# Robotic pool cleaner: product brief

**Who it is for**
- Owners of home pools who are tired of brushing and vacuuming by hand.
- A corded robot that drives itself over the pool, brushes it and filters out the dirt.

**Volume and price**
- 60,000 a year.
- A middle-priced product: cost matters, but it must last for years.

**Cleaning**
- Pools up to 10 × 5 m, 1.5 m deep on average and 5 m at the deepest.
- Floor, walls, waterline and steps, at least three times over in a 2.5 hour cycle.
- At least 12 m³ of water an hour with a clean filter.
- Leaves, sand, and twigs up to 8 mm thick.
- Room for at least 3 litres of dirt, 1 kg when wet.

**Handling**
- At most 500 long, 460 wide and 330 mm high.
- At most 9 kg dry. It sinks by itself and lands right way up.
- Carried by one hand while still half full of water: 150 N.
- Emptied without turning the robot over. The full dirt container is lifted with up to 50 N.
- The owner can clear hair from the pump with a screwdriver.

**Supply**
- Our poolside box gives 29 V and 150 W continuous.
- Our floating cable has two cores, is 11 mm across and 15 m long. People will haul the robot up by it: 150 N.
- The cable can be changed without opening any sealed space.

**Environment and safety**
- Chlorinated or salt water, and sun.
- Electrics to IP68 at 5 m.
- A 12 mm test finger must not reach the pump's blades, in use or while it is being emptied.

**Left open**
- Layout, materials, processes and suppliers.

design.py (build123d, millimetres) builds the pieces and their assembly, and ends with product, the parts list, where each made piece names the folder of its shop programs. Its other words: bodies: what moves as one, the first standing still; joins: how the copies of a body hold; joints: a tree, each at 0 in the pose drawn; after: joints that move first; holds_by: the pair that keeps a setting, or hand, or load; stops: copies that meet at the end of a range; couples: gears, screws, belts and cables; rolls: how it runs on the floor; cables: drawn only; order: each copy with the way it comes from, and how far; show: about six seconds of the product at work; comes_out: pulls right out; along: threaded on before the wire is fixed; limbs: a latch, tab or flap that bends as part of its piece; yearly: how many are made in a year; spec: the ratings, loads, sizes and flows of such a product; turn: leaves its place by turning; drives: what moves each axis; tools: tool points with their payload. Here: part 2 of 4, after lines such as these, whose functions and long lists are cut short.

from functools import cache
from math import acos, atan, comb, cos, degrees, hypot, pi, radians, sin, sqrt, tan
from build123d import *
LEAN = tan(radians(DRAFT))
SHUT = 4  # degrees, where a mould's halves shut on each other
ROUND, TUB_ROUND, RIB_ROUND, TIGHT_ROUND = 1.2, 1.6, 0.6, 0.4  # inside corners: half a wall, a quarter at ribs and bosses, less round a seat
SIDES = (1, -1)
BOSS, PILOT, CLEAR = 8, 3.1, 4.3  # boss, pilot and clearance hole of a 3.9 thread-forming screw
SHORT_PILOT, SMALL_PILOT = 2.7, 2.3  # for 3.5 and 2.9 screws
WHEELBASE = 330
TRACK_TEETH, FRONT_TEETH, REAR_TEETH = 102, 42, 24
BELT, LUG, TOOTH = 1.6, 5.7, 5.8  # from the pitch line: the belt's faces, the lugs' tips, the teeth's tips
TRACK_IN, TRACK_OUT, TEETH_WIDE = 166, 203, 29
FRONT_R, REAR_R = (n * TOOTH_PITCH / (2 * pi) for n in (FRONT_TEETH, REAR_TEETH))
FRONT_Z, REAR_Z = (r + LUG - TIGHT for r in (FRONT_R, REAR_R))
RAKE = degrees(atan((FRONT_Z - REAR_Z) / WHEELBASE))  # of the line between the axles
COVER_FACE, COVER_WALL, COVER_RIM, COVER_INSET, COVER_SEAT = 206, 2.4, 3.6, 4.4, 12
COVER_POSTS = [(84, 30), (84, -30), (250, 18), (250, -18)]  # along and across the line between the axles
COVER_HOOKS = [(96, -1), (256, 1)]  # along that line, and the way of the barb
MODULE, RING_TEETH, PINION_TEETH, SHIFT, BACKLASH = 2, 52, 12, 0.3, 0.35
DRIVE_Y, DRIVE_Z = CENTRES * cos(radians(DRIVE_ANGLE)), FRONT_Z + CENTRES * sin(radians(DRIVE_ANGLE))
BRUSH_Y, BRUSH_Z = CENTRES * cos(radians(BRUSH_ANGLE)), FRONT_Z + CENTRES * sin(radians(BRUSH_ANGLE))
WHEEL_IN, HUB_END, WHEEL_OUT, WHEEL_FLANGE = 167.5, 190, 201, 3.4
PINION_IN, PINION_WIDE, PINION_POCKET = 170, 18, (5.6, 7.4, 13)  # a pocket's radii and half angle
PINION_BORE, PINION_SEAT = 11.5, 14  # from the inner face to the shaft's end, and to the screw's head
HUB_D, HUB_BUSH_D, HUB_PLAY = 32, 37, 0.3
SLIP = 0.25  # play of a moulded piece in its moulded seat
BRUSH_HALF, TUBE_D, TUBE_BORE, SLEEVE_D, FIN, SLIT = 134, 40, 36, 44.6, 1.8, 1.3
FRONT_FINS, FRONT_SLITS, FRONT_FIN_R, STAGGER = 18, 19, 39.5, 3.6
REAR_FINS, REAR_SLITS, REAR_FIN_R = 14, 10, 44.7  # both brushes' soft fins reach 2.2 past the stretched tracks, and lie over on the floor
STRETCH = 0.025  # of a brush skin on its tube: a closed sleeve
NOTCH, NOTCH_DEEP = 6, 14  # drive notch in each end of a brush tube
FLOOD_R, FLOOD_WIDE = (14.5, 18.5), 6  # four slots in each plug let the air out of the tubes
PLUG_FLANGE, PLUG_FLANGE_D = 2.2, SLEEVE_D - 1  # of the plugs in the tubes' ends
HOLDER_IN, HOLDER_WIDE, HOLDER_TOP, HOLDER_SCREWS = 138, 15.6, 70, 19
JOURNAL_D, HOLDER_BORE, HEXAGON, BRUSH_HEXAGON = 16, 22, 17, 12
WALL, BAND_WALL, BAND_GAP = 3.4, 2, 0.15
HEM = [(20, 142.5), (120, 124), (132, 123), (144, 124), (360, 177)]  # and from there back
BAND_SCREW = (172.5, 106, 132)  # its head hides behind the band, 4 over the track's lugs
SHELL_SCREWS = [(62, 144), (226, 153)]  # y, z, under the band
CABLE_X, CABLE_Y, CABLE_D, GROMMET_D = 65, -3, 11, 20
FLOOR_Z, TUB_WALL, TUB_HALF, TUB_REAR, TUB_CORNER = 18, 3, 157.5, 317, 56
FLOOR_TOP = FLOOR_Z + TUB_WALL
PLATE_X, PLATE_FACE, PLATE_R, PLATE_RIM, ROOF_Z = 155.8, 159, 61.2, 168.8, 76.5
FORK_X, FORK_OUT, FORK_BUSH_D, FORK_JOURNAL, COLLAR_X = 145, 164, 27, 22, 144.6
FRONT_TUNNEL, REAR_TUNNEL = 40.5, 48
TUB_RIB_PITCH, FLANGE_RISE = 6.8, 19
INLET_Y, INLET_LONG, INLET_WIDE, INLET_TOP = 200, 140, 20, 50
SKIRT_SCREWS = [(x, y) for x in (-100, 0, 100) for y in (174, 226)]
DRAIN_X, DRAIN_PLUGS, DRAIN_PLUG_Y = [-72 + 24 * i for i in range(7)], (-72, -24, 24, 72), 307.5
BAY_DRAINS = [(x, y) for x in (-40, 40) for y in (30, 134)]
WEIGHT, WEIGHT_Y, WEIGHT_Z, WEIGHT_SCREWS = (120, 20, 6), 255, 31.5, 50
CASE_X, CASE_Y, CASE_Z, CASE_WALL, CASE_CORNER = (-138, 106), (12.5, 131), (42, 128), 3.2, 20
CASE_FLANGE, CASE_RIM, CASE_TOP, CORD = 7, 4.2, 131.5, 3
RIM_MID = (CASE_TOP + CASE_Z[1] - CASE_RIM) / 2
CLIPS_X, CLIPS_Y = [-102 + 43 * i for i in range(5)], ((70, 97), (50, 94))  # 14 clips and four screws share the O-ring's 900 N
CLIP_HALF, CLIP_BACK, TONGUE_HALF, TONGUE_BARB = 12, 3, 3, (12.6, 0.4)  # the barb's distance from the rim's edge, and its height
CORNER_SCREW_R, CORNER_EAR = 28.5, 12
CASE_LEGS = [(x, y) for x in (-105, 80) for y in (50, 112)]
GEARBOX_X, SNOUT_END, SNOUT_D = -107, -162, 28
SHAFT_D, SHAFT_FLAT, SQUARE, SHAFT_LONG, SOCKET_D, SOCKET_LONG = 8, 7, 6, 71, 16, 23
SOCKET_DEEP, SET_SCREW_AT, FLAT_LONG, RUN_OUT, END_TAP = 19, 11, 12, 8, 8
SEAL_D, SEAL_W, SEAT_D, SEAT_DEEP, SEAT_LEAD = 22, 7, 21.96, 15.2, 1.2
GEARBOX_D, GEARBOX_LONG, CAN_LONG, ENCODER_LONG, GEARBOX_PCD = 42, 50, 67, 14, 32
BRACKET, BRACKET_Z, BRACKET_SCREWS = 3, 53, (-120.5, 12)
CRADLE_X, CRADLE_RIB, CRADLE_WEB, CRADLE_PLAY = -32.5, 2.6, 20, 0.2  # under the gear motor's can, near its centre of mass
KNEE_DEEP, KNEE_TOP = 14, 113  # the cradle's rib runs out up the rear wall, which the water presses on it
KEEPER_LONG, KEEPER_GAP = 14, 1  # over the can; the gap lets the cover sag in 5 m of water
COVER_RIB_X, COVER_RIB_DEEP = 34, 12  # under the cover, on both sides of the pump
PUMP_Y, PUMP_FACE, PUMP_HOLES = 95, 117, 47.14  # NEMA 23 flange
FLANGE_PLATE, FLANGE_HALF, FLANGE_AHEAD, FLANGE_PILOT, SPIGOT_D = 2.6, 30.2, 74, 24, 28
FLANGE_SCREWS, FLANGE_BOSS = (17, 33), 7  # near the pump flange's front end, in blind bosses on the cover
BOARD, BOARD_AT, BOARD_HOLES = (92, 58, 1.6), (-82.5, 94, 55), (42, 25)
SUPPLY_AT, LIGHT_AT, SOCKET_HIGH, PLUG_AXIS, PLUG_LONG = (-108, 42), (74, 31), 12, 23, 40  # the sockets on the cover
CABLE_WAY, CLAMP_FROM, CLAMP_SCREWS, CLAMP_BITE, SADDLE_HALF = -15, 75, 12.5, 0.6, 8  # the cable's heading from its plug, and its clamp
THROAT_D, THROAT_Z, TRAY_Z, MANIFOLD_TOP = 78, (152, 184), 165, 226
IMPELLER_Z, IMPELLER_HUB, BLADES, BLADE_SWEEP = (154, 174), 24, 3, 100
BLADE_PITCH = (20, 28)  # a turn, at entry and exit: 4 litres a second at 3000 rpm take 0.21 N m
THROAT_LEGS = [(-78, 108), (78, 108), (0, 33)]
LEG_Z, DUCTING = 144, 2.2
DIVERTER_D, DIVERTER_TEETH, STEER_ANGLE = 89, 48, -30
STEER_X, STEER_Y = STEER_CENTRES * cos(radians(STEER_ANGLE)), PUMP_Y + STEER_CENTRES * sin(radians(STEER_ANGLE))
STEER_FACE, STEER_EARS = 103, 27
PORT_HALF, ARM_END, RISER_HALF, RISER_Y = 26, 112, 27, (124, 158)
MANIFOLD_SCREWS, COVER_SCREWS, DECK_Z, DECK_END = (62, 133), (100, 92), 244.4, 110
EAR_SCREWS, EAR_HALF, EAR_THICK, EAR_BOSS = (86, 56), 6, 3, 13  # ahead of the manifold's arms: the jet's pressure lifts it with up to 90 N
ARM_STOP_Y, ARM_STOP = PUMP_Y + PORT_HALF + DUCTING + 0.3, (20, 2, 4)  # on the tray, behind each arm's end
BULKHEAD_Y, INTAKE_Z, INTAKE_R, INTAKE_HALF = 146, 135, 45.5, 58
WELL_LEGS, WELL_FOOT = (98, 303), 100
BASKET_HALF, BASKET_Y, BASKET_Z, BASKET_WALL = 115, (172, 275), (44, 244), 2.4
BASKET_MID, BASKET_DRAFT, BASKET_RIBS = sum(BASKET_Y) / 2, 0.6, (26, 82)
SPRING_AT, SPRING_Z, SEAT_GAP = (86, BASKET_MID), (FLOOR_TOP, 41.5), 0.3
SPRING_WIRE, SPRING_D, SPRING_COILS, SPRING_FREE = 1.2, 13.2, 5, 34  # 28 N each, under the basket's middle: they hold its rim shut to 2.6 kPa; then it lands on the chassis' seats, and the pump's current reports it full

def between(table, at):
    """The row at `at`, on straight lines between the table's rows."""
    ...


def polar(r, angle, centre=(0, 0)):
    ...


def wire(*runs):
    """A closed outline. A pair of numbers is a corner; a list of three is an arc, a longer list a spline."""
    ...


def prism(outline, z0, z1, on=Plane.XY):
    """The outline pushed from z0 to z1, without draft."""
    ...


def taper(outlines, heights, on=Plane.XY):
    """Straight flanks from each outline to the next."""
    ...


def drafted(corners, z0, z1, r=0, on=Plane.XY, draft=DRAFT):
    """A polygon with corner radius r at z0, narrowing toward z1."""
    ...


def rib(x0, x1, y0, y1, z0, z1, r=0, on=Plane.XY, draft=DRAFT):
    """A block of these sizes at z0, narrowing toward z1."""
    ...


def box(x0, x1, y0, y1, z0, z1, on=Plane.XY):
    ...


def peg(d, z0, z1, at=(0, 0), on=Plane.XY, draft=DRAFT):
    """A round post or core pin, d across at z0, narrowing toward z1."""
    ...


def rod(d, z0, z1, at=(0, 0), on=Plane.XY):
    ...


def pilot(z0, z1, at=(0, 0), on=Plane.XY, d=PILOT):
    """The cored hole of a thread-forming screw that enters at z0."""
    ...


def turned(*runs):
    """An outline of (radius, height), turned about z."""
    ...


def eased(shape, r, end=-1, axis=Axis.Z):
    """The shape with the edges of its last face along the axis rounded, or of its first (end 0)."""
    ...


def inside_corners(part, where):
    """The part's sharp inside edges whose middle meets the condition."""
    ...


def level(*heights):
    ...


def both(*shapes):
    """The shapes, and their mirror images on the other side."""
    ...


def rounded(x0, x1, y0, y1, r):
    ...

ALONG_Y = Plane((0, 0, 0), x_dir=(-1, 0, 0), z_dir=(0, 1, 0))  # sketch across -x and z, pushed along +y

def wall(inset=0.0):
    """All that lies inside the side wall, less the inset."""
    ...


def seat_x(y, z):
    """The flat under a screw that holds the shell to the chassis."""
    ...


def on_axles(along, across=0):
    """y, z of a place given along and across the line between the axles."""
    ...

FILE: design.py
def brush_skin(fins, slits, tip, turn):
    """A sleeve along z with rows of slit fins; turn(i) staggers the i-th fin of each row."""
    pitch, bore = 2 * BRUSH_HALF / slits, TUBE_D / 2 * (1 - STRETCH)
    blade = wire((SLEEVE_D / 2 - 1, -FIN / 2 - 0.2), (tip, -FIN / 2 + 0.2), (tip, FIN / 2 - 0.2), (SLEEVE_D / 2 - 1, FIN / 2 + 0.2))
    with BuildPart() as skin:
        Cylinder(SLEEVE_D / 2, 2 * BRUSH_HALF)
        fin = prism(blade, 0, pitch) & rib(-FIN, FIN, SLIT / 2, pitch - SLIT / 2, SLEEVE_D / 2 - 1, tip + 1, 0, Plane.YZ)
        add([fin.moved(Pos(0, 0, i * pitch - BRUSH_HALF) * Rot(0, 0, 360 * (j + 0.5) / fins + turn(i))) for i in range(slits) for j in range(fins)])
        add(turned((0, -BRUSH_HALF), (bore + 1, -BRUSH_HALF), (bore, 3 - BRUSH_HALF), (bore, BRUSH_HALF - 3), (bore + 1, BRUSH_HALF), (0, BRUSH_HALF)), mode=Mode.SUBTRACT)  # with a lead-in for the tube
    return skin.part


def front_stagger(i):
    return STAGGER * max(abs(i - (FRONT_SLITS - 1) / 2) - 7, -2)


def make_front_brush_skin():
    return brush_skin(FRONT_FINS, FRONT_SLITS, FRONT_FIN_R, front_stagger)


def make_rear_brush_skin():
    return brush_skin(REAR_FINS, REAR_SLITS, REAR_FIN_R, lambda i: 0)


# Chassis


def tub_outline(z, inset):
    """The tub in plan. Its sides and rear open upward; its front wall stands on the brush tunnel and thins upward."""
    grow = (z - FLOOR_Z) * LEAN - inset
    half, rear, r = TUB_HALF + grow, TUB_REAR + grow, TUB_CORNER + grow
    nose = -41.6 + 1.2 * inset + (z - ROOF_Z) * LEAN * 1.4 * (1 - 2 * inset / TUB_WALL)
    shoulder = nose + 59 + 0.8 * inset + 1.2 * grow
    bow = [(half, shoulder), (TUB_HALF - 30, nose + 23 + 0.8 * inset), (0.8 * TUB_HALF, nose - 12)]
    front = Edge.make_bezier(*((-x, y) for x, y in bow), (0, nose + 2), *bow[::-1])
    corners = [[polar(r, a + b, (s * (half - r), rear - r)) for b in (0, 45, 90)] for a, s in ((0, 1), (90, -1))]
    lines = [((half, shoulder), corners[0][0]), (corners[0][2], corners[1][0]), (corners[1][2], (-half, shoulder))]
    return Wire([front, *(Edge.make_line(*l) for l in lines), *(Edge.make_three_point_arc(*c) for c in corners)])


def tunnels(grow, half=200):
    """The rooms of both brushes."""
    a, b = FRONT_TUNNEL + grow, REAR_TUNNEL + grow
    front = wire((BRUSH_Y + a + 1, 0), [polar(a, t, (BRUSH_Y, ROOF_Z - FRONT_TUNNEL)) for t in (2, 45, 90)], (-80, ROOF_Z + grow), (-80, 0))
    rear = wire((WHEELBASE - b - 1.2, 0), [polar(b, t, (WHEELBASE, REAR_Z)) for t in (178, 135, 90)], (400, REAR_Z + b), (400, 0))
    return [prism(front, -half, half, Plane.YZ), prism(rear, -half, half, Plane.YZ)]


def above_flange(lift):
    """All above the tub's rim, which runs inside the shell and rises a little toward the sides."""
    line = lambda g: wire(*((y, z + lift + g) for y, z in ((-80, 91), (-36, 93), (-24, 100), (-10, 118), (6, 141), (22, 150), (50, 153), (132, HEM[2][1] + FLANGE_RISE), (HEM[-1][0] + 40, HEM[-1][1] + FLANGE_RISE + 8))), (400, 300), (-80, 300))
    return taper([line(2.4), line(0), line(2.4)], [-200, 0, 200], Plane.YZ)


def tub_ribs():
    """Upright ribs: along the sides, round the rear corners and across the rear. Those at the rear flare out under the band, and carry the flange."""
    low, high = 70, 195
    section = wire((-1.5, -1.9), (1.5, -1), (1.5, 1), (-1.5, 1.9))
    flare = prism(wire((-1, -26), [(0.8, -26), (2.2, -11), (6.5, 0)], (6.6, FLANGE_RISE + 1), (-1, FLANGE_RISE + 1)), -1, 1, Plane.XZ) & rib(-0.8, 0.8, -30, 30, -1, 8, 0, Plane.YZ)

    def upright(x, y, out, faces):
        foot = polar((low - FLOOR_Z) * LEAN, out, (x, y))
        return Solid.extrude(Face(section).moved(Pos(*foot, low) * Rot(0, 0, faces)), (*polar((high - low) * LEAN, out), high - low))

    centre = (TUB_HALF - TUB_CORNER, TUB_REAR - TUB_CORNER)
    sides = [(TUB_HALF, centre[1] - TUB_RIB_PITCH * i, 0, 0) for i in range(22)]
    rear = [(*polar(TUB_CORNER, a, centre), a, a / 3 + 60 * (a > 45)) for a in (90 * i / 13 for i in range(1, 14))] + [(7 * (i + 0.5), TUB_REAR, 90, 90) for i in range(14)]
    flares = [flare.moved(Pos(*polar((z - FLOOR_Z) * LEAN, out, (x, y)), z) * Rot(0, 0, 90 * (out > 45))) for x, y, out, _ in rear[5:] for z in between(HEM, y)]
    return both(*(upright(*place) for place in sides + rear), *flares)


def chin_ribs():
    front = tub_outline(ROOF_Z, 0).edges().sort_by(Axis.Y)[0]
    spots = [(front.position_at(t), front.tangent_at(t)) for t in (0.5 + 0.0195 * i for i in range(-19, 20))]
    blade = taper([wire((-1.8, 1), (-1.2, -1), (1.2, -1), (1.8, 1)), wire((-1.5, 1.3), (-0.8, 0.1), (0.8, 0.1), (1.5, 1.3))], [ROOF_Z, 100])
    return [blade.moved(Pos(p.X, p.Y) * Rot(0, 0, degrees(atan(t.Y / t.X)))) for p, t in spots]


def holder_block(inset):
    return rib(133 + inset, PLATE_X + 1, BRUSH_Y - 26.5 + inset, BRUSH_Y + 26.5 - inset, 58 - inset, 90 - inset, 4.5 - inset)


def drain_windows():
    return [rib(x - 10, x + 10, y0, y1, 90, 50, 1.5) for x in DRAIN_X for y0, y1 in ((286.5, 292.5), (295.5, 303))]


def side_openings():
    """What the side slides form through the wall: slots for the track covers' hooks, and the drive shaft's hole."""
    axles = Plane((0, 0, FRONT_Z), x_dir=(0, *polar(1, -RAKE)), z_dir=(1, 0, 0))
    slots = [rib(along - 0.4 * way, along - 3.9 * way, -5, 5, 161, 153, 0, axles) for along, way in COVER_HOOKS]
    return [*both(*slots), peg(33.6, -165, -152, (DRIVE_Y, DRIVE_Z), Plane.YZ)]


def inlet_room():
    return rib(-INLET_LONG / 2 - 0.3, INLET_LONG / 2 + 0.3, INLET_Y - INLET_WIDE / 2 - 0.3, INLET_Y + INLET_WIDE / 2 + 0.3, FLOOR_Z - 5, INLET_TOP + 1, 3)


def holder_pocket():
    return holder_block(2.6) & prism(wire((100, 50), (PLATE_X - 1, 50), (PLATE_X - 1.6, 100), (100, 100)), -90, 90, Plane.XZ)


def side_plate():
    """The disc behind a front wheel, with a slot for the brush's holder. Its rim reaches under the belt, and guides the track by the ends of its teeth."""
    hub = (0, FRONT_Z)
    inside = prism(wire((150, 0), (PLATE_X + 0.2, 0), (PLATE_X - 0.7, ROOF_Z), (PLATE_X, 135), (150, 135)), -90, 90, Plane.XZ)
    slot = lambda g: wire((BRUSH_Y - 15.2 - g, 0), (BRUSH_Y + 15.2 + g, 0), [polar(14.4 + g, a, (BRUSH_Y, BRUSH_Z)) for a in (1, 90, 179)])
    disc = peg(2 * PLATE_R, PLATE_X - 1.5, PLATE_RIM, hub, Plane.YZ) - eased(peg(2 * PLATE_R - 5.6, PLATE_RIM + 1, PLATE_FACE, hub, Plane.YZ), TUB_ROUND, 0, Axis.X)
    return disc.cut(inside, taper([slot(0), slot(0.3)], [150, 170], Plane.YZ), peg(44, PLATE_RIM + 1, PLATE_FACE, (DRIVE_Y, DRIVE_Z), Plane.YZ))


def rear_fork():
    """An arm from the tub's rear, with a seat into which the bushing snaps from behind."""
    axle, half, root = (WHEELBASE, REAR_Z), FORK_BUSH_D / 2, WHEELBASE - REAR_TUNNEL - 1
    prong = wire((root, FLOOR_Z + 0.5), (WHEELBASE + 2, REAR_Z - half - 4), (WHEELBASE + 10, REAR_Z - half - 2), (WHEELBASE + 10, REAR_Z + half + 2), (WHEELBASE + 2, REAR_Z + half + 4), (root, 67))
    web = prism(prong, FORK_X - 1, FORK_X + 3, Plane.YZ) - prism(wire((140, 10), (FORK_X + 0.3, 10), (FORK_X - 0.5, 70), (140, 70)), -400, -270, Plane.XZ)
    ribs = [drafted([(root, z0), (WHEELBASE - 5, z1), (WHEELBASE - 5, z1 + 2.4), (root, z0 + 2.4)], FORK_X + 2, 156, 0, Plane.YZ) for z0, z1 in ((FLOOR_Z + 1.5, REAR_Z - half - 2), (63.5, REAR_Z + half - 0.4))]
    lip = [(0, half - 0.2), (5, half - 0.2), (10, half + 0.8), (30, half + 0.8)]
    mouth = drafted([(WHEELBASE + y, REAR_Z + z) for y, z in (*lip, *((y, -z) for y, z in lip[::-1]))], FORK_OUT + 1, FORK_X - 2, 0, Plane.YZ)
    return web.fuse(peg(FORK_BUSH_D + 6.2, FORK_X + 2, FORK_OUT, axle, Plane.YZ), *ribs).cut(peg(FORK_BUSH_D + 0.5, FORK_OUT + 1, FORK_X - 2, axle, Plane.YZ), mouth)


def wheel_hub():
    """A hollow boss with four slots for the bushing's lugs, and a screw boss on four ribs inside."""
    at, end = (0, FRONT_Z), HUB_END
    hub = peg(HUB_D, PLATE_X + 2, end, at, Plane.YZ) - peg(HUB_D - 5.6, end + 1, PLATE_FACE, at, Plane.YZ)
    spokes = [rib(-0.9, 0.9, -HUB_D / 2 + 2, HUB_D / 2 - 2, PLATE_X + 2, end - 10, 0, Plane((0, *at), x_dir=(0, *polar(1, a)), z_dir=(1, 0, 0)), 0.6) for a in (45, 135)]
    stops = [rib(-1.2, 1.2, FRONT_Z + s * 15, FRONT_Z + s * 20, PLATE_X + 2, TRACK_IN - 0.5, 0, Plane.YZ) for s in SIDES]
    hub = hub.fuse(peg(BOSS + 0.8, PLATE_X + 2, end, at, Plane.YZ), *spokes, *stops)
    return hub.cut(pilot(end, PLATE_X + 4, at, Plane.YZ, 3.2), *(rib(12, 18, -2.3, 2.3, end + 1, end - 7, 0, Plane((0, *at), x_dir=(0, *polar(1, a)), z_dir=(1, 0, 0))) for a in (0, 90, 180, 270)))


def tub_fittings():
    """What stands on the floor inside: inlet collar, bulkhead, pegs, bosses, and the ribs that guide the basket, back its lower rails and seat it."""
    foot, x, y = FLOOR_TOP - 1, INLET_LONG / 2 + 2.8, INLET_WIDE / 2 + 2.8
    notch = INTAKE_HALF + DUCTING + 0.3
    bulkhead = rib(-TUB_HALF + 1, TUB_HALF - 1, BULKHEAD_Y - 2.1, BULKHEAD_Y + 2.1, foot, 150, draft=0.55).fuse(*both(box(TUB_HALF - 4, TUB_HALF - 0.2, BULKHEAD_Y - 0.8, BULKHEAD_Y + 0.8, foot, 150)))
    parts = [rib(-x, x, INLET_Y - y, INLET_Y + y, foot, INLET_TOP, 5.5), bulkhead.cut(above_flange(0), rib(-notch, notch, 130, 160, 152, INTAKE_Z - 0.1))]
    parts += [*(peg(BOSS - 0.6, foot, FLOOR_TOP + 8, at) for at in SKIRT_SCREWS), *both(peg(BOSS, foot, WEIGHT_Z, (WEIGHT_SCREWS, WEIGHT_Y)), peg(SPRING_D - 2 * SPRING_WIRE + 0.1, foot, FLOOR_TOP + 8, SPRING_AT))]
    (front, rear), seat = BASKET_Y, SPRING_Z[1] - SEAT_GAP
    guide = wire((BASKET_HALF - 8, foot), (TUB_HALF - 1, foot), (TUB_HALF - 1, 66), (BASKET_HALF + 9, 66), (BASKET_HALF + 2.6, 54), (BASKET_HALF + 2.4, seat), (BASKET_HALF - 7.6, seat))
    fore = wire((front - 12, foot), (front + 7, foot), (front + 6.6, seat), (front - 0.5, seat), (front - 0.8, 56), (front - 5, 64), (front - 11, 64))
    aft = wire((rear - 7, foot), (rear + 5.5, foot), (rear + 5.5, 56), (rear + 3, 56), (rear + 0.7, 50), (rear + 0.5, seat), (rear - 6.6, seat))
    parts += both(*(prism(outline, 0, 100, Plane.YZ) & rib(a - 1.4, a + 1.4, 0, 300, foot, 67) for outline in (fore, aft) for a in BASKET_RIBS))
    parts += both(prism(guide, -300, 0, Plane.XZ) & rib(0, 200, INLET_Y - 1.3, INLET_Y + 1.3, foot, 67), peg(BOSS + 0.3, 74, WELL_FOOT, WELL_LEGS) - tunnels(1)[1])
    holes = [*both(pilot(WEIGHT_Z, FLOOR_TOP - 0.5, (WEIGHT_SCREWS, WEIGHT_Y)), peg(6, FLOOR_TOP + 9, FLOOR_TOP, SPRING_AT), pilot(WELL_FOOT, 86, WELL_LEGS))]
    holes += [*(pilot(FLOOR_Z, FLOOR_TOP + 6, at, d=SHORT_PILOT) for at in SKIRT_SCREWS), *(rod(CLEAR, FLOOR_Z - 1, FLOOR_TOP + 1, at) for at in CASE_LEGS)]
    return parts, holes + [rod(4, 60, 95, (x, DRAIN_PLUG_Y)) for x in DRAIN_PLUGS] + [prism(rounded(x - 20, x + 20, y - 3, y + 3, 2), FLOOR_Z - 1, FLOOR_TOP + 1) for x, y in BAY_DRAINS]


def tub_corners():
    """The inside corners that knocks and the wheels' loads reach, each with its radius"""
    off = lambda p, at: hypot(p.Y - at[0], p.Z - at[1])
    floor = lambda p: level(FLOOR_TOP)(p) and hypot(abs(p.X) - SPRING_AT[0], p.Y - SPRING_AT[1]) > SPRING_D / 2  # the springs' seats stay flat
    rear_wall = lambda p: abs(p.X) < 1 and p.Y > WHEELBASE - REAR_TUNNEL and ROOF_Z < p.Z < WELL_FOOT
    front_wall = lambda p: abs(p.X) < BRUSH_HALF - 1 and p.Y < 0 and ROOF_Z + 1 < p.Z < ROOF_Z + TUB_WALL + 1
    hubs = lambda p: abs(abs(p.X) - PLATE_FACE) < 0.01 and HUB_D / 2 - 1 < off(p, (0, FRONT_Z)) < HUB_D / 2 + 5
    spokes = lambda p: PLATE_FACE - 0.01 < abs(p.X) < HUB_END - 15 and off(p, (0, FRONT_Z)) < HUB_D / 2 - 2
    sockets = lambda p: TUB_HALF < abs(p.X) < PLATE_FACE and any(off(p, on_axles(*at)) < 7.2 for at in COVER_POSTS[:2])
    return [*((TUB_ROUND, where) for where in (floor, rear_wall, front_wall, hubs, sockets)), (RIB_ROUND, spokes)]

def make_chassis():
    across, (ear_x, ear_y, ear_z) = Plane.YZ, BAND_SCREW
    room = taper([tub_outline(FLOOR_TOP, TUB_WALL), tub_outline(220, TUB_WALL)], [FLOOR_TOP, 220]).cut(*tunnels(TUB_WALL))
    flange = (above_flange(-2.6) & box(-200, 200, 44, 400, 100, 205)).cut(*both(*(rib(seat_x(y, z) - 3.9, 200, y - 9.5, y + 9.5, 210, 130) for y, z in SHELL_SCREWS))) & wall(WALL + 0.6)
    fittings, holes = tub_fittings()
    with BuildPart() as tub:
        add(taper([tub_outline(FLOOR_Z, 0), tub_outline(210, 0)], [FLOOR_Z, 210]))
        add(flange)
        add(tub_ribs())
        add(chin_ribs())
        add(above_flange(0), mode=Mode.SUBTRACT)
        add([*tunnels(0), *both(peg(2 * REAR_TUNNEL + 0.8, 166, FORK_X + 1.5, (WHEELBASE, REAR_Z), across))], mode=Mode.SUBTRACT)
        add(both(side_plate(), rear_fork()))
        add(both(*(peg(13.8, 156.5, COVER_FACE - COVER_SEAT, on_axles(*at), across) for at in COVER_POSTS)))
        add(both(*(peg(BOSS + 0.3, 157.5, seat_x(y, z) - 2.02, (y, z), across) for y, z in SHELL_SCREWS), rib(ear_y - 6, ear_y + 6, ear_z - 3.4, ear_z + 0.2, 157.5, ear_x + 3.3, 1, across)))
        add(room, mode=Mode.SUBTRACT)
        add(both(holder_block(0) - tunnels(0.6)[0]))
        add(both(holder_pocket()), mode=Mode.SUBTRACT)
        add(both(rib(BRUSH_HALF + 1, PLATE_X + 1, BRUSH_Y - 26.3, BRUSH_Y - 23.9, ROOF_Z + 1, HOLDER_TOP - 3)))  # lips in front of the holders' feet
        add(both(*(peg(BOSS + 0.3, 88.5, HOLDER_TOP, (HOLDER_IN + HOLDER_WIDE / 2, BRUSH_Y + s * HOLDER_SCREWS)) for s in SIDES), wheel_hub()))
        add(fittings)
        holes += both(*(pilot(HOLDER_TOP, 87, (HOLDER_IN + HOLDER_WIDE / 2, BRUSH_Y + s * HOLDER_SCREWS)) for s in SIDES), *(pilot(seat_x(y, z), 157.5, (y, z), across, SHORT_PILOT) for y, z in SHELL_SCREWS))
        holes += both(*(peg(9.7, COVER_FACE - COVER_SEAT + 1, 160, on_axles(*at), across) for at in COVER_POSTS), rib(ear_x - 1.7, ear_x + 9, ear_y - 1.6, ear_y + 1.6, ear_z - 5, ear_z + 1, 1.4, draft=0.1))
        add([*holes, *side_openings(), *drain_windows(), inlet_room()], mode=Mode.SUBTRACT)
        for r, where in tub_corners():
            fillet(inside_corners(tub.part, where), r)
    return tub.part


# Gears, wheels and brush axles. Each is built along z, which points outward from the robot


def gear(teeth, shift, root, tip, grow=0.0):
    """An outline of involute teeth at 20 degrees, one of them on the x axis; `grow` thickens them all round. A root below the base circle is fully rounded."""
    pitch, angle = MODULE * teeth / 2, radians(20)
    base, root, tip = pitch * cos(angle), root + grow, tip + grow
    involute = lambda r: tan(acos(min(base / r, 1))) - acos(min(base / r, 1))
    half = lambda r: degrees((MODULE * (pi / 2 + 2 * shift * tan(angle)) + 2 * grow / cos(angle)) / (2 * pitch) + involute(pitch) - involute(r))
    start, step, runs = max(root, base), 360 / teeth, []
    for a in (step * i for i in range(teeth)):
        rise, fall = ([polar(r, a + s * half(r)) for r in (start, (start + tip) / 2, tip)] for s in (-1, 1))
        runs += [rise, fall[::-1]] + [[fall[0], polar(root, a + step / 2), polar(base, a + step - half(base))]] * (root < base)
    return wire(*runs)


def flatted(d, grow=0.0):
    """The outline of a shaft with a flat toward +x."""
    r, flat = d / 2 + grow, SHAFT_FLAT - SHAFT_D / 2 + grow
    return wire([polar(r, a) for a in (degrees(acos(flat / r)), 180, -degrees(acos(flat / r)))])


def flatted_bore(z0, z1):
    return taper([flatted(SHAFT_D, 0.03 + abs(z1 - z0) * LEAN * 0.8), flatted(SHAFT_D, 0.03)], [z0, z1])


def hexagon(across):
    return [polar(across / sqrt(3), 60 * i) for i in range(6)]


def pinion_teeth():
    """With a recess for the screw's head."""
    teeth = lambda z: gear(PINION_TEETH, SHIFT, 10.3, 14.2, (PINION_WIDE / 2 - z) * LEAN - BACKLASH / 4)
    return taper([teeth(0), teeth(PINION_WIDE)], [0, PINION_WIDE]) - eased(peg(2 * PINION_POCKET[1], PINION_WIDE + 1, PINION_SEAT), ROUND, 0)


def make_pinion():
    """Its teeth take 170 N at the rated torque (28 MPa at the root, shocks included) and 250 N at a jam: they stand on a rim 2.9 thick, which eight ribs carry every 5.8. Its bore takes an output shaft's square."""
    half, (inner, outer, angle) = SQUARE / 2 + 0.17, PINION_POCKET
    pocket = lambda g: wire([polar(inner + g, s * (angle - 9 * g)) for s in (-1, 0, 1)], [polar(outer - g, s * (angle - 7 * g)) for s in (1, 0, -1)])
    with BuildPart() as pinion:
        add(pinion_teeth())
        add([rib(-half, half, -half, half, -1, PINION_BORE, 0.5, draft=0.6), rod(3.3, 0, PINION_WIDE)], mode=Mode.SUBTRACT)
        with PolarLocations(0, 8):
            add(taper([pocket(0), pocket(0.13)], [0, PINION_BORE]), mode=Mode.SUBTRACT)
    return pinion.part


def make_brush_pinion():
    """Solid from its teeth to its bore, which the drive plug's hexagon fills."""
    with BuildPart() as pinion:
        add(pinion_teeth())
        add([drafted(hexagon(BRUSH_HEXAGON + SLIP), -1, PINION_BORE), rod(CLEAR, 0, PINION_WIDE)], mode=Mode.SUBTRACT)
    return pinion.part


def track_wheel(teeth, pitch_r):
    """A toothed drum with a flange outside. A gap for a track's tooth lies on the x axis."""
    wide, tip, root = WHEEL_OUT - WHEEL_IN, pitch_r - BELT, pitch_r - TOOTH - 1.3
    def outline(g):
        return wire(*(polar(r - g, 360 * (i + 0.5) / teeth + degrees((s - g * s / abs(s)) / r)) for i in range(teeth) for r, s in ((root, -1.55), (tip, -1.25), (tip, 1.25), (root, 1.55))))
    return taper([outline((wide - 3.7) * LEAN * 0.8), outline(0)], [2, wide - 1.7]).fuse(rod(2 * (pitch_r - WHEEL_FLANGE), wide - 1.7, wide))


def wheel_cup(d):
    """The recess for a wheel's screw."""
    return peg(d, WHEEL_OUT - WHEEL_IN + 1, HUB_END - WHEEL_IN + (-0.3 if d > 30 else 2.5))


def make_front_wheel():
    wide, step = WHEEL_OUT - WHEEL_IN, HUB_END - WHEEL_IN - 2.7
    ring = lambda z: gear(RING_TEETH, SHIFT, 51, 54.7, (PINION_IN + PINION_WIDE / 2 - WHEEL_IN - z) * LEAN * 0.8 + BACKLASH / 4)
    window = lambda a: wire([polar(29, a + b) for b in (-9, 0, 9)], [polar(48, a + b) for b in (21, 0, -21)])
    with BuildPart() as wheel:
        add(track_wheel(FRONT_TEETH, FRONT_R))
        add(taper([ring(0), ring(wide - 2.2)], [0, wide - 2.2]), mode=Mode.SUBTRACT)
        add([peg(50.4, wide - 1, step), peg(HUB_BUSH_D + 5.6, step + 1, 0)])
        add([rib(24.5, 47, -0.8, 0.8, wide - 1, wide - 8).moved(Rot(0, 0, 45 + 90 * i)) for i in range(4)])
        add(turned((49, wide), (51, wide - 0.8), (56.5, wide - 0.8), (58, wide)), mode=Mode.SUBTRACT)  # thins the web over the rim
        add([wheel_cup(45.8), peg(HUB_BUSH_D + HUB_PLAY, 0, wide), *(prism(window(90 * i), wide - 4, wide + 1) for i in range(4))], mode=Mode.SUBTRACT)
    return wheel.part


def make_front_bushing():
    long, bore = HUB_END - WHEEL_IN, HUB_D - 2 * (WHEEL_IN - PLATE_X - 2) * LEAN + SLIP
    with BuildPart() as bushing:
        add([peg(HUB_BUSH_D, 0, long), rod(HUB_BUSH_D + 6, -2, -0.15)])
        add(rod(HUB_BUSH_D, -1, 0))
        add(peg(bore + 4 * LEAN, -2, long + 1), mode=Mode.SUBTRACT)
        add([rib(s * 13, s * 17, -2.1, 2.1, long, long - 6.5) for s in SIDES])  # lugs in the hub's slots
    return bushing.part


def make_wheel_disc():
    with BuildPart() as disc:
        Cylinder(22.3, 2.5, align=(Align.CENTER, Align.CENTER, Align.MIN))
        add([rib(-2.1, 2.1, s * 12.6, s * 15.2, 0.5, -4) for s in SIDES])  # keys in the hub's other slots
        Hole(CLEAR / 2)
    return disc.part


def rear_gaps(closed):
    """Every other gap between the rear wheel's teeth. Half are closed at the inner end and half at the outer, so that the track is guided both ways."""
    wide, root, half = WHEEL_OUT - WHEEL_IN, REAR_R - TOOTH - 1.1, 180 / REAR_TEETH
    outline = lambda g: wire(*(polar(r, s * (half - degrees((t - g) / r))) for r, t, s in ((root - g, 1.7, -1), (REAR_R, 1.3, -1), (REAR_R, 1.3, 1), (root - g, 1.7, 1))))
    gap = taper([outline(0), outline(wide * LEAN * 0.8)], [2, wide + 0.5] if closed == "inside" else [wide - 1.7, -0.5])
    gap = gap.fillet(RIB_ROUND, gap.faces().sort_by(Axis.X)[0].edges().filter_by(lambda edge: edge.length > wide / 2))
    return [gap.moved(Rot(0, 0, 2 * half * i)) for i in range(closed == "inside", REAR_TEETH, 2)]


def make_rear_wheel():
    wide, end = WHEEL_OUT - WHEEL_IN, HUB_END - WHEEL_IN
    with BuildPart() as wheel:
        add([peg(2 * (REAR_R - BELT), wide - 1.7, 0), rod(2 * (REAR_R - WHEEL_FLANGE), wide - 1.7, wide)])
        add([*rear_gaps("inside"), *rear_gaps("outside"), peg(2 * (REAR_R - TOOTH - 3.5), -1, wide - 2.5)], mode=Mode.SUBTRACT)
        add(peg(HEXAGON + 7.4, wide - 1, -1))
        fillet(inside_corners(wheel.part, level(wide - 2.5)), ROUND)
        add([rib(11, 29, -0.8, 0.8, wide - 1, 14).moved(Rot(0, 0, 7.5 + 60 * i + 15)) for i in range(6)])
        add([eased(wheel_cup(HEXAGON + 2.6), ROUND, 0), drafted(hexagon(HEXAGON + 0.2), -1.5, end), rod(CLEAR, end - 1, wide)], mode=Mode.SUBTRACT)
    return wheel.part


def make_rear_bushing():
    """Its collar bears on the fork's inner face, at z = 0, and its inner end keeps the adaptor in the tube: outward load on a wheel ends in the fork."""
    inner, outer = BRUSH_HALF + 2.5 - COLLAR_X, WHEEL_IN - 1.3 - COLLAR_X
    with BuildPart() as bushing:
        add([peg(FORK_BUSH_D - 0.1, 0, outer, draft=0.55), rod(FORK_BUSH_D + 7, -2.5, 0), peg(FORK_BUSH_D + 1, -2.5, inner)])
        add(peg(FORK_JOURNAL + 0.35, inner - 1, outer + 1), mode=Mode.SUBTRACT)
    return bushing.part


def flood_slots():
    """They lie at the tube's wall, so that the last of the air gets out."""
    return [rib(*FLOOD_R, -FLOOD_WIDE / 2, FLOOD_WIDE / 2, -17, 3).moved(Rot(0, 0, 45 + 90 * i)) for i in range(4)]


def tube_plug():
    """The end of a brush tube lies at z = 0: a spigot with a lug for the tube's notch, and a flange that the bushing keeps against the tube."""
    lug = rib(TUBE_BORE / 2 - 1.5, TUBE_D / 2 - 0.2, 0.15 - NOTCH / 2, NOTCH / 2 - 0.15, 0, 3.5 - NOTCH_DEEP)
    return peg(TUBE_BORE - SLIP, 0, -16).fuse(rod(PLUG_FLANGE_D, 0, PLUG_FLANGE), lug).cut(peg(TUBE_BORE - 5, -17, -0.3), *flood_slots())


def make_rear_adaptor():
    shoulder, end = WHEEL_IN - 1 - BRUSH_HALF, HUB_END - BRUSH_HALF
    with BuildPart() as adaptor:
        add([tube_plug(), peg(FORK_JOURNAL, 2, shoulder), drafted(hexagon(HEXAGON), shoulder - 0.5, end)])
        add([peg(FORK_JOURNAL - 5, -1, shoulder - 2.6), peg(HEXAGON - 4.2, shoulder - 3, end - 2.6)], mode=Mode.SUBTRACT)
        add(peg(BOSS - 0.4, end - 2, end - 14))
        add(pilot(end, end - 12), mode=Mode.SUBTRACT)
    return adaptor.part


def make_idle_plug():
    with BuildPart() as plug:
        add([tube_plug(), peg(JOURNAL_D, 2, 27)])
        add(peg(JOURNAL_D - 4.8, -1, 24.5), mode=Mode.SUBTRACT)
    return plug.part


def make_drive_plug():
    seat, end = PINION_IN - BRUSH_HALF - 0.5, PINION_IN + PINION_BORE - BRUSH_HALF
    with BuildPart() as plug:
        add([tube_plug(), peg(JOURNAL_D, 2, seat), drafted(hexagon(BRUSH_HEXAGON), seat - 0.5, end)])
        add([peg(JOURNAL_D - 4.8, -1, seat - 2.5), pilot(end, seat - 0.5)], mode=Mode.SUBTRACT)
    return plug.part


def make_brush_bushing():
    """Its flange lies on the holder's inner end, at z = 0."""
    with BuildPart() as bushing:
        add([peg(HOLDER_BORE - SLIP, 0, 20), rod(HOLDER_BORE + 6, -1.5, 0)])
        add(peg(JOURNAL_D + 0.35, -2, 21), mode=Mode.SUBTRACT)
    return bushing.part


def holder_slots():
    """Between the holder's cheeks, for its screws and their driver."""
    top, middle = HOLDER_TOP - BRUSH_Z, HOLDER_WIDE / 2
    slot = rib(HOLDER_BORE / 2 + 3.1, 40, middle - 5.5, middle + 5.5, -20, top - 3, ROUND, ALONG_Y)
    return both(eased(slot, RIB_ROUND, axis=Axis.Y))


def make_brush_holder():
    """A sleeve for the bushing, on two cheeks under a foot for two screws; y points up."""
    top, half = HOLDER_TOP - BRUSH_Z, HOLDER_SCREWS + 4.6
    with BuildPart() as holder:
        add([peg(HOLDER_BORE + 6, 0, 22), drafted([(13.9, 0), (half, top - 14), (half, top + 0.05), (-half, top + 0.05), (-half, top - 14), (-13.9, 0)], 0, HOLDER_WIDE)])
        add(rib(-11.6, 11.6, 2, top - 3, HOLDER_WIDE + 1, 2.4) - peg(HOLDER_BORE + 6, 0, 22), mode=Mode.SUBTRACT)
        fillet(inside_corners(holder.part, lambda p: abs(p.X) < 12 and p.Z < HOLDER_WIDE - 1), RIB_ROUND)
        add([*holder_slots(), peg(HOLDER_BORE, 0, 23), *(rod(CLEAR, top - 5, top + 2, (-s * HOLDER_SCREWS, HOLDER_WIDE / 2), ALONG_Y) for s in SIDES)], mode=Mode.SUBTRACT)
    return holder.part


def make_brush_tube():
    with BuildPart() as tube:
        Cylinder(TUBE_D / 2, 2 * BRUSH_HALF)
        Hole(TUBE_BORE / 2)
        with BuildSketch(Plane.YZ):
            with Locations((0, BRUSH_HALF), (0, -BRUSH_HALF)):
                SlotOverall(2 * NOTCH_DEEP, NOTCH, rotation=90)
        extrude(amount=TUBE_D, mode=Mode.SUBTRACT)
    return tube.part


def make_snout_holder():
    """Centres the motor case's snout in the chassis side. Its flange lies on the side plate, at z = 0, and the pinion keeps it there."""
    end, nose = -SNOUT_END - PLATE_FACE, PINION_IN - PLATE_FACE - 0.5
    with BuildPart() as holder:
        add([peg(33.45 - SLIP, 0, -7), peg(41, 0, 2.2), peg(33, 2, end + 2.4), peg(20.6, end + 2, nose)])
        add([peg(SNOUT_D - 0.25, -8, end + 0.1), peg(16.6, nose + 1, end)], mode=Mode.SUBTRACT)
    return holder.part


# Motor unit


def case_outline(grow):
    return rounded(CASE_X[0] - grow, CASE_X[1] + grow, CASE_Y[0] - grow, CASE_Y[1] + grow, CASE_CORNER + grow)


def case_ring(inner, outer, z0, z1):
    return prism(case_outline(outer), z0, z1) - prism(case_outline(inner), z0, z1)


def clip_places():
    """Each clip's place on the rims' edge; x points outward and y up."""
    edges = [((x, y + s * CASE_FLANGE), (0, s)) for y, s in zip(CASE_Y, (-1, 1)) for x in CLIPS_X]
    edges += [((x + s * CASE_FLANGE, y), (s, 0)) for x, s, row in zip(CASE_X, (-1, 1), CLIPS_Y) for y in row]
    return [Plane((*at, RIM_MID), x_dir=(a, b, 0), z_dir=(b, -a, 0)) for at, (a, b) in edges]


def clip_stops():
    """Small lugs under the case's rim that guide each clip to its place."""
    return [box(-3, -0.4, -3, -5.6, a * (CLIP_HALF + 0.3), a * (CLIP_HALF + 2.2), place) for place in clip_places() for a in SIDES]


def corner_screws():
    corners = [(x - a * CASE_CORNER, y - b * CASE_CORNER, a, b) for x, a in zip(CASE_X, (-1, 1)) for y, b in zip(CASE_Y, (-1, 1))]
    return [(x + a * CORNER_SCREW_R / sqrt(2), y + b * CORNER_SCREW_R / sqrt(2)) for x, y, a, b in corners]


def case_body(inset):
    """The case narrows downward, and its front is undercut to clear the brush tunnel."""
    block = rib(CASE_X[0] + inset, CASE_X[1] - inset, CASE_Y[0] + inset, CASE_Y[1] - inset, CASE_Z[1], CASE_Z[0] + inset, CASE_CORNER - inset)
    return block - prism(wire((0, 30), (26.8 + 1.08 * inset, 30), (6.9 + 1.08 * inset, 80), (0, 80)), -200, 200, Plane.YZ)


def board_posts():
    return [(BOARD_AT[0] + a * BOARD_HOLES[0], BOARD_AT[1] + b * BOARD_HOLES[1]) for a in SIDES for b in SIDES]


def bracket_posts():
    return [(BRACKET_SCREWS[0], DRIVE_Y + s * BRACKET_SCREWS[1]) for s in SIDES]


def snout_bore(bored=True):
    """The seat of a 608 bearing and a DIN 3760 seal 8 x 22 x 7, its lead-in, and the way for the shaft behind it."""
    at, floor = (DRIVE_Y, DRIVE_Z), SNOUT_END + SEAT_DEEP
    seat = rod(SEAT_D, SNOUT_END, floor, at, Plane.YZ) if bored else peg(SEAL_D - 0.4, SNOUT_END, floor, at, Plane.YZ)
    return [seat, peg(SEAL_D + 0.8, SNOUT_END, SNOUT_END + 2, at, Plane.YZ, 20), peg(SEAL_D - 1.8, floor - 1, CASE_X[0] + 7, at, Plane.YZ)]


def motor_cradle():
    """A cross rib from wall to wall, with a seat that takes the gear motor's weight and knocks off its bracket and shaft."""
    foot, web, r = CASE_Z[0] + CASE_WALL - 1, CASE_Z[0] + CASE_WALL + CRADLE_WEB, GEARBOX_D / 2 + CRADLE_PLAY
    seat = [polar(r, a, (DRIVE_Y, DRIVE_Z)) for a in (200, 270, 350)]
    rear = CASE_Y[1] - CASE_WALL
    knee = [polar(KNEE_DEEP, a, (rear - 2 * KNEE_DEEP, web + KNEE_DEEP)) for a in (270, 305, 340)]
    outline = wire((CASE_Y[0], foot), (CASE_Y[0], seat[0][1]), seat, (seat[2][0] + 3, seat[2][1]), (PUMP_Y, web), knee, (rear - 1.5, KNEE_TOP), (CASE_Y[1], KNEE_TOP), (CASE_Y[1], foot))
    return prism(outline, CRADLE_X - CRADLE_RIB, CRADLE_X + CRADLE_RIB, Plane.YZ) & rib(CRADLE_X - CRADLE_RIB / 2, CRADLE_X + CRADLE_RIB / 2, 0, 2 * CASE_Y[1], foot, CASE_Z[1], draft=0.55) & case_body(CASE_WALL - 1)


def make_motor_case(bored=True):
    floor, top = CASE_Z[0] + CASE_WALL, CASE_Z[1]
    with BuildPart() as case:
        add(case_body(0))
        add([prism(case_outline(CASE_FLANGE), top - CASE_RIM, top), *(peg(d, top, top - deep, at) for at in corner_screws() for d, deep in ((CORNER_EAR, CASE_RIM), (BOSS + 0.2, 13)))])
        fillet(inside_corners(case.part, lambda p: level(top - CASE_RIM)(p) and all(hypot(p.X - x, p.Y - y) > CORNER_EAR / 2 for x, y in corner_screws())), TUB_ROUND)
        add(clip_stops())
        add([peg(SNOUT_D + 0.2, CASE_X[0] + 2.5, SNOUT_END, (DRIVE_Y, DRIVE_Z), Plane.YZ), *(peg(BOSS + 0.8, floor - 1, FLOOR_TOP, at) for at in CASE_LEGS)])
        fillet(inside_corners(case.part, lambda p: p.Z < top - 20), TUB_ROUND)
        add([eased(case_body(CASE_WALL), TUB_ROUND, 0), eased(case_ring(-0.6, 3.5, top - 2.35, top + 1), RIB_ROUND, 0), *snout_bore(bored)], mode=Mode.SUBTRACT)
        add([*(peg(6.4, floor - 1, BOARD_AT[2], at) for at in board_posts()), *(peg(BOSS - 0.6, floor - 1, BRACKET_Z, at) for at in bracket_posts())])
        fillet(inside_corners(case.part, lambda p: level(floor)(p) and p.Y > DRIVE_Y), RIB_ROUND)
        add(motor_cradle())
        fillet(inside_corners(case.part, lambda p: abs(p.X - CRADLE_X) < CRADLE_RIB and abs(p.X - CRADLE_X) > CRADLE_RIB / 4), RIB_ROUND)
        add([*(pilot(BOARD_AT[2], floor, at, d=SMALL_PILOT) for at in board_posts()), *(pilot(BRACKET_Z, floor - 0.6, at, d=SHORT_PILOT) for at in bracket_posts()), *(pilot(FLOOR_TOP, CASE_Z[0], at) for at in CASE_LEGS)], mode=Mode.SUBTRACT)
        add([pilot(top, top - 11, at) for at in corner_screws()], mode=Mode.SUBTRACT)
    return case.part


def pump_posts():
    return [(a * PUMP_HOLES / 2, PUMP_Y + b * PUMP_HOLES / 2) for a in SIDES for b in SIDES]


def flange_screws():
    return [(s * FLANGE_SCREWS[0], FLANGE_SCREWS[1]) for s in SIDES]


def steer_posts():
    return [(STEER_X, STEER_Y + s * STEER_EARS) for s in SIDES]


def seal_seat(at):
    """Of a DIN 3760 seal 8 x 22 x 7 on the cover, with its lead-in."""
    mouth = CASE_TOP + SEAL_W + SEAT_LEAD
    return [rod(SEAL_D, CASE_TOP, mouth, at), peg(SEAL_D + 0.8, mouth, mouth - 2, at, draft=20)]


def clamp_place():
    """On the cable's axis; x points along the cable."""
    return Pos(*polar(CLAMP_FROM, CABLE_WAY, SUPPLY_AT), CASE_TOP + PLUG_AXIS) * Rot(0, 0, CABLE_WAY)


def clamp_cradle():
    """Two screw bosses and two cross ribs that bite into the cable, on a web that takes its pull to the cover."""
    foot, bite = -PLUG_AXIS - 1, CABLE_D - 2 * CLAMP_BITE
    web = prism(wire((-22, foot), (13, foot), (7, -CABLE_D / 2), (-7, -CABLE_D / 2)), -3, 3, Plane.XZ) & rib(-30, 30, -1.4, 1.4, foot, 0)
    ribs = [rib(x - 1.2, x + 1.2, -CLAMP_SCREWS, CLAMP_SCREWS, foot, 0) - rod(bite, -9, 9, on=Plane.YZ) for x in (-4, 4)]
    bosses = [peg(BOSS + 0.5, foot, 0, (0, s * CLAMP_SCREWS)) - pilot(0, foot + 2, (0, s * CLAMP_SCREWS), d=PILOT + 0.1) for s in SIDES]
    return [shape.moved(clamp_place()) for shape in (web, *ribs, *bosses)]


def make_case_cover():
    under, pump, steering, pump_seat = CASE_Z[1], (0, PUMP_Y), (STEER_X, STEER_Y), PUMP_FACE + FLANGE_PLATE
    reach, barb = TONGUE_BARB
    with BuildPart() as cover:
        add([prism(case_outline(CASE_FLANGE), under, CASE_TOP), case_ring(-CASE_WALL - 2.3, -CASE_WALL - 0.3, under - 2.8, under + 1), *(rod(CORNER_EAR, under, CASE_TOP, at) for at in corner_screws())])
        add([*(peg(SPIGOT_D, under + 1, CASE_TOP + SEAL_W + SEAT_LEAD, at) for at in (pump, steering)), *(peg(BOSS + 0.3, under + 1, LEG_Z, at) for at in THROAT_LEGS)])
        add([peg(FLANGE_PILOT, under + 0.1, under - 3, pump) - peg(FLANGE_PILOT - 4.4, under - 3.1, under, pump), peg(SOCKET_D + 5, under + 1, under - 6, steering)])  # they centre the pump's flange and the steering's shaft on their seals
        add([rib(x - 1.1, x + 1.1, y, CASE_Y[1] - 2, under + 1, CASE_TOP + 6) for x, y in ((-112, SUPPLY_AT[1] + 18), (-88, CASE_Y[0] + 2), (94, CASE_Y[0] + 2))] + [rib(-126, -56, 71, 73.2, under + 1, CASE_TOP + 5.5)])
        add([rib(x - 1.2, x + 1.2, CASE_Y[0] + 5, CASE_Y[1] - 5, under + 1, under - COVER_RIB_DEEP) for x in (-COVER_RIB_X, COVER_RIB_X)])
        add(rib(-COVER_RIB_X - KEEPER_LONG, -COVER_RIB_X, DRIVE_Y - CRADLE_RIB / 2, DRIVE_Y + CRADLE_RIB / 2, under + 1, DRIVE_Z + GEARBOX_D / 2 + KEEPER_GAP))  # keeps the gear motor in its cradle
        add([peg(BOSS, under + 1, CASE_TOP + FLANGE_BOSS, at) for at in flange_screws()])
        add([*(peg(BOSS + 0.2, under + 1, pump_seat, at) for at in pump_posts()), *(peg(BOSS + 0.2, under + 1, STEER_FACE, at) for at in steer_posts()), *clamp_cradle()])
        holes = [*(pilot(pump_seat, under + 1, at) for at in pump_posts()), *(pilot(STEER_FACE, under, at, d=SHORT_PILOT) for at in steer_posts()), *(pilot(LEG_Z, CASE_TOP, at) for at in THROAT_LEGS)]
        holes += [pilot(under, CASE_TOP + FLANGE_BOSS - 2.2, at, d=SHORT_PILOT) for at in flange_screws()]
        holes += [*seal_seat(pump), *seal_seat(steering), peg(SHAFT_D + 4, under - 0.1, CASE_TOP + 1, pump), peg(SOCKET_D + 0.25, under - 6, CASE_TOP + 1, steering, draft=0.5), peg(SOCKET_D + 1.4, under - 6, under - 4.5, steering, draft=30)]
        holes += [peg(20.3, under - 0.1, CASE_TOP + 1, SUPPLY_AT), peg(12.3, under - 0.1, CASE_TOP + 1, LIGHT_AT), *(rod(CLEAR, under - 1, CASE_TOP + 1, at) for at in corner_screws())]  # M20 and M12 sockets
        holes += [box(-reach - 2.2, 0.1 - reach, CASE_TOP - RIM_MID - barb - 0.1, 5, -TONGUE_HALF - 0.3, TONGUE_HALF + 0.3, place) for place in clip_places()]  # for the clips' barbs
        add(holes, mode=Mode.SUBTRACT)
    return cover.part


def clamp_ends(inset=0.0):
    return rib(inset - SADDLE_HALF, SADDLE_HALF - inset, -20, 20, 0, 20, draft=SHUT)


def make_cable_clamp():
    """A saddle along x, whose rib presses the cable down between the cradle's two."""
    r, half = CABLE_D / 2, SADDLE_HALF
    with BuildPart() as saddle:
        add([rod(CABLE_D + 5, -half, half, on=Plane.YZ) & clamp_ends(), prism(rounded(-half + 2, half - 2, -CLAMP_SCREWS - 4.5, CLAMP_SCREWS + 4.5, 4), 0, 3)])
        bore = [(r + 1, half), (r, half - 2), (r, 1.4), (r - CLAMP_BITE, 0.6)]
        add(turned((0, half), *bore, *((a, -b) for a, b in bore[::-1]), (0, -half)).moved(Rot(0, 90, 0)), mode=Mode.SUBTRACT)
        add([rod(CLEAR, -1, 4, (0, s * CLAMP_SCREWS)) for s in SIDES], mode=Mode.SUBTRACT)
    return saddle.part


def make_pump_flange():
    """Lies dry under the cover, on heat paste, and spreads the pump motor's 20 W over 60 cm2 of it. Two screws keep its front end on the cover when the water bends that. The motor's NEMA 23 face lies on z = 0."""
    top, posts = CASE_Z[1] - PUMP_FACE, [(x, y - PUMP_Y) for x, y in pump_posts()]
    with BuildPart() as flange:
        add(rib(-FLANGE_HALF - 2, FLANGE_HALF + 2, -FLANGE_AHEAD, FLANGE_HALF, top, top - FLANGE_PLATE, 5, draft=3))
        add([peg(45.5, top - 1, 0, draft=2), *(peg(13.2, top - 1, 0, at, draft=2) for at in posts)])
        add([peg(38.4, 0, top - FLANGE_PLATE, draft=4), peg(FLANGE_PILOT + 0.3, top, top - FLANGE_PLATE - 0.1, draft=3.5)], mode=Mode.SUBTRACT)
        add([*(peg(9.3, top, FLANGE_PLATE, at, draft=3.5) for at in posts), *(peg(4.9, FLANGE_PLATE, -0.1, at, draft=6) for at in posts)], mode=Mode.SUBTRACT)
        add([peg(4.9, top, top - FLANGE_PLATE - 0.1, (x, y - PUMP_Y), draft=6) for x, y in flange_screws()], mode=Mode.SUBTRACT)
    return flange.part


def make_case_clip():
    """Slid along -x over both rims; their edge lies at x = 0, the joint's middle at y = 0. The jaws don't bend: a tongue on the upper one clicks into the cover, and a nail lifts it out."""
    half, (reach, barb) = CASE_TOP - RIM_MID, TONGUE_BARB
    jaw = [(0.1, half), (-2.6, half), (-4.4, half + 0.6), (-4.4, half + 1.6), (-1, half + 2.7), (CLIP_BACK - 1, half + 2.7), (CLIP_BACK, half + 1.6)]
    tongue = [(-2, half + 0.25), (-reach, half + 0.25), (-reach, half - barb), (-reach - 0.6, half - barb), (-reach - 3.4, half + 0.9), (-reach - 3.4, half + 1.7), (-2, half + 1.7)]
    with BuildPart() as clip:
        add([drafted([*jaw, *((x, -y) for x, y in jaw[::-1])], 0, s * CLIP_HALF, draft=0.55) for s in SIDES])
        add(prism(wire(*tongue), -TONGUE_HALF, TONGUE_HALF))
    return clip.part


def make_motor_bracket():
    """The gearbox's face lies on x = 0, its axis along x; the foot points to -x."""
    foot, reach = BRACKET_Z - DRIVE_Z, BRACKET_SCREWS[0] - GEARBOX_X
    plate = wire((-16, foot), (16, foot), (20.4, -13), [polar(20.4, a) for a in (0, 90, 180)], (-20.4, -13))
    with BuildPart() as bracket:
        add(prism(plate, -BRACKET, 0, Plane.YZ))
        add([rib(-16, 16, foot - 1, foot + 2.15, -1, reach - 5.5, 0, Plane.YZ) & box(-30, 0, -20, 20, foot, 0), prism(wire((-1, foot + 1), (reach - 5, foot + 1), (-1, foot + 12)), -2, 2, Plane.XZ) & rib(-1.2, 1.2, foot, 0, 0, reach - 6, 0, Plane.YZ)])
        add([rod(25.1, -5, 1, on=Plane.YZ), *(rod(4.2, -5, 1, polar(16, 45 + 90 * i), Plane.YZ) for i in range(4)), *(rod(CLEAR, foot - 1, foot + 3, (reach, s * BRACKET_SCREWS[1])) for s in SIDES)], mode=Mode.SUBTRACT)
    return bracket.part

def make_output_shaft():
    """A socket for a gear motor's 8 mm shaft at z = 0, a ground track for the seal, a square and an M3 hole for the pinion."""
    r, socket = SHAFT_D / 2, SOCKET_D / 2
    with BuildPart() as shaft:
        with BuildSketch(Plane.XZ):
            Polygon((r + 0.3, 0), (socket - 0.5, 0), (socket, 0.5), (socket, SOCKET_LONG - 0.5), (socket - 0.5, SOCKET_LONG), (r, SOCKET_LONG), (r, SHAFT_LONG - 1), (r - 0.4, SHAFT_LONG), (1.5, SHAFT_LONG), (1.5, SHAFT_LONG - END_TAP), (1.25, SHAFT_LONG - END_TAP), (1.25, SHAFT_LONG - END_TAP - 2), (0, SHAFT_LONG - END_TAP - 2.75), (0, SOCKET_DEEP + 3), (r - 0.1, SOCKET_DEEP + 0.66), (r - 0.1, SOCKET_DEEP), (r, SOCKET_DEEP), (r, 0.3), align=None)
        revolve(axis=Axis.Z)
        end = (SQUARE / 2 + RUN_OUT, SHAFT_LONG - FLAT_LONG)
        flat = prism(wire([polar(RUN_OUT, a, end) for a in (270, 225, 180)], (SQUARE / 2, SHAFT_LONG), (end[0], SHAFT_LONG)), -socket, socket, Plane.XZ)  # runs out gently, so that the seal's lips ride up it
        add([flat.moved(Rot(0, 0, 90 * i)) for i in range(4)], mode=Mode.SUBTRACT)
        add(rod(4, 0, SOCKET_D, (0, SET_SCREW_AT), Plane.YZ), mode=Mode.SUBTRACT)
    return shaft.part


def make_control_board():
    with BuildPart() as board:
        with BuildSketch():
            RectangleRounded(BOARD[0], BOARD[1], 3)
            with GridLocations(2 * BOARD_HOLES[0], 2 * BOARD_HOLES[1], 2, 2):
                Circle(1.6, mode=Mode.SUBTRACT)
        extrude(amount=BOARD[2])
    return board.part


# Pump and steering jet


def blade_sweep(inner, outer, section, draft=0):
    """A helical band for each blade; section(middle, radius) gives its lower and upper edge. Its ends spread downward by the draft."""
    (entry, leaving), solids = BLADE_PITCH, []
    for t in (i / 8 for i in range(9)):
        middle = 6 + BLADE_SWEEP / 360 * (entry * t + (leaving - entry) * t * t / 2)
        (a, b), (c, d) = section(middle, inner), section(middle, outer)
        solids.append(Rot(0, 0, -BLADE_SWEEP * t) * (Plane.XZ * wire((inner, a), (outer, c), (outer, d), (inner, b))).rotate(Axis((0, 0, middle), (1, 0, 0)), draft * (1 - 2 * t)))
    return [Solid.make_loft(solids).moved(Rot(0, 0, 360 * i / BLADES)) for i in range(BLADES)]


def under_blades(reach):
    return blade_sweep(IMPELLER_HUB / 2 - 1.2, reach, lambda middle, r: (-5, middle), SHUT)


def make_impeller():
    high, tip, haunch = IMPELLER_Z[1] - IMPELLER_Z[0], THROAT_D / 2 - 1, IMPELLER_HUB / 2 + 2.3
    with BuildPart() as impeller:
        add(peg(IMPELLER_HUB, 0, high).cut(*under_blades(20)))
        add([peg(IMPELLER_HUB, high, 0) & wedge for wedge in under_blades(20)])  # the hub's draft turns round under each blade
        add(blade_sweep(IMPELLER_HUB / 2 - 0.8, tip, lambda middle, r: (middle - 1.3 + r / 80, middle + 1.3 - r / 80)))
        add(blade_sweep(IMPELLER_HUB / 2 - 0.6, haunch - 0.5, lambda middle, r: (middle - haunch + r, middle + haunch - r)))  # the blades thicken into the hub
        add(peg(IMPELLER_HUB - 4.4, -1, high - 2.5) - peg(13, high, -2), mode=Mode.SUBTRACT)
        fillet(inside_corners(impeller.part, level(high - 2.5)), ROUND)
        add([flatted_bore(-1, high - 2.5), rod(3.3, 0, high)], mode=Mode.SUBTRACT)
    return impeller.part


def manifold_body(grow):
    """Chamber, skirt over the gears, two side arms, pockets for the posts and the rear riser. The inside is rounded under its roofs."""
    z0, top, pump, inside = TRAY_Z - (grow == 0), MANIFOLD_TOP - DUCTING + grow, (0, PUMP_Y), grow == 0
    rooms = [
        peg(DIVERTER_D + 1.6 + 2 * grow, z0, top, pump),
        peg(MODULE * DIVERTER_TEETH + 6 + 2 * grow, z0, TRAY_Z + 10 + grow, pump),
        peg(31 + 2 * grow, z0, TRAY_Z + 20 + grow, (STEER_X, STEER_Y)),
        rib(-RISER_HALF - 0.8 - grow, RISER_HALF + 0.8 + grow, PUMP_Y, RISER_Y[1] + 0.8 + grow, z0, top, 3 + grow)]
    arms = rib(-ARM_END - grow, ARM_END + grow, PUMP_Y - PORT_HALF - grow, PUMP_Y + PORT_HALF + grow, z0, top)
    pocket = rib(MANIFOLD_SCREWS[0] - 6 - grow, MANIFOLD_SCREWS[0] + 6 + grow, PUMP_Y, MANIFOLD_SCREWS[1] + 6 + grow, z0, top, 3 + grow)
    if inside:
        rooms, pocket = [eased(room, ROUND) for room in rooms], eased(pocket, TIGHT_ROUND)
        arms = arms.fillet(ROUND, arms.edges().group_by(Axis.Z)[-1].filter_by(Axis.X))
    return arms.fuse(*rooms, *both(pocket))


def make_pump_throat():
    pump, under = (0, PUMP_Y), TRAY_Z - 2.5
    (x, y), (ear_x, ear_y), (long, thick, high) = MANIFOLD_SCREWS, EAR_SCREWS, ARM_STOP
    front, rear = PUMP_Y - PORT_HALF - 3, ARM_STOP_Y + thick + 2
    with BuildPart() as throat:
        with BuildSketch(Plane.XY.offset(under)):
            half = [(9, 24), (24, 43), (72, 45), (ear_x + EAR_HALF, ear_y - EAR_HALF), (ARM_END + 4, front), (ARM_END + 4, rear), (x + 9, rear), (x + 9, y + 9), (INTAKE_HALF - 0.3, y + 9), (INTAKE_HALF - 0.3, RISER_Y[1] + 3), (INTAKE_HALF - 1.3, RISER_Y[1] + 4)]
            Polygon(*half, *((-a, b) for a, b in half[::-1]), align=None)
        extrude(amount=2.5)
        add([peg(THROAT_D + 5.6, under + 1, z, pump) for z in THROAT_Z])
        add([peg(SHAFT_D + 4.6, under + 1, under - 6, (STEER_X, STEER_Y)), *(peg(13.4, under + 1, LEG_Z, at) for at in THROAT_LEGS), *both(peg(11.2, under + 1, MANIFOLD_TOP - DUCTING, (x, y)), peg(BOSS + 0.3, under + 1, TRAY_Z - EAR_BOSS, EAR_SCREWS))])
        fillet(inside_corners(throat.part, lambda p: p.Y < y - 8), ROUND)  # all but the posts, which stand close in the manifold's pockets
        add(both(rib(ARM_END - long, ARM_END, ARM_STOP_Y, ARM_STOP_Y + thick, TRAY_Z, TRAY_Z + high, draft=7)))  # they keep the arms' walls on the nozzles' flanges
        add([peg(THROAT_D + 2 * abs(z - under) * LEAN, z, under, pump) for z in THROAT_Z], mode=Mode.SUBTRACT)
        add([*(eased(peg(9, TRAY_Z + 1, LEG_Z + 2.4, at), TIGHT_ROUND, 0) for at in THROAT_LEGS), *(rod(CLEAR, LEG_Z - 1, LEG_Z + 3, at) for at in THROAT_LEGS), peg(SHAFT_D + 0.35, under - 6, TRAY_Z + 1, (STEER_X, STEER_Y), draft=0.5)], mode=Mode.SUBTRACT)
        add(both(peg(6.8, under - 1, MANIFOLD_TOP - 18, (x, y)), pilot(MANIFOLD_TOP - DUCTING, MANIFOLD_TOP - 16, (x, y)), pilot(TRAY_Z, TRAY_Z - EAR_BOSS + 2, EAR_SCREWS)), mode=Mode.SUBTRACT)
    return throat.part
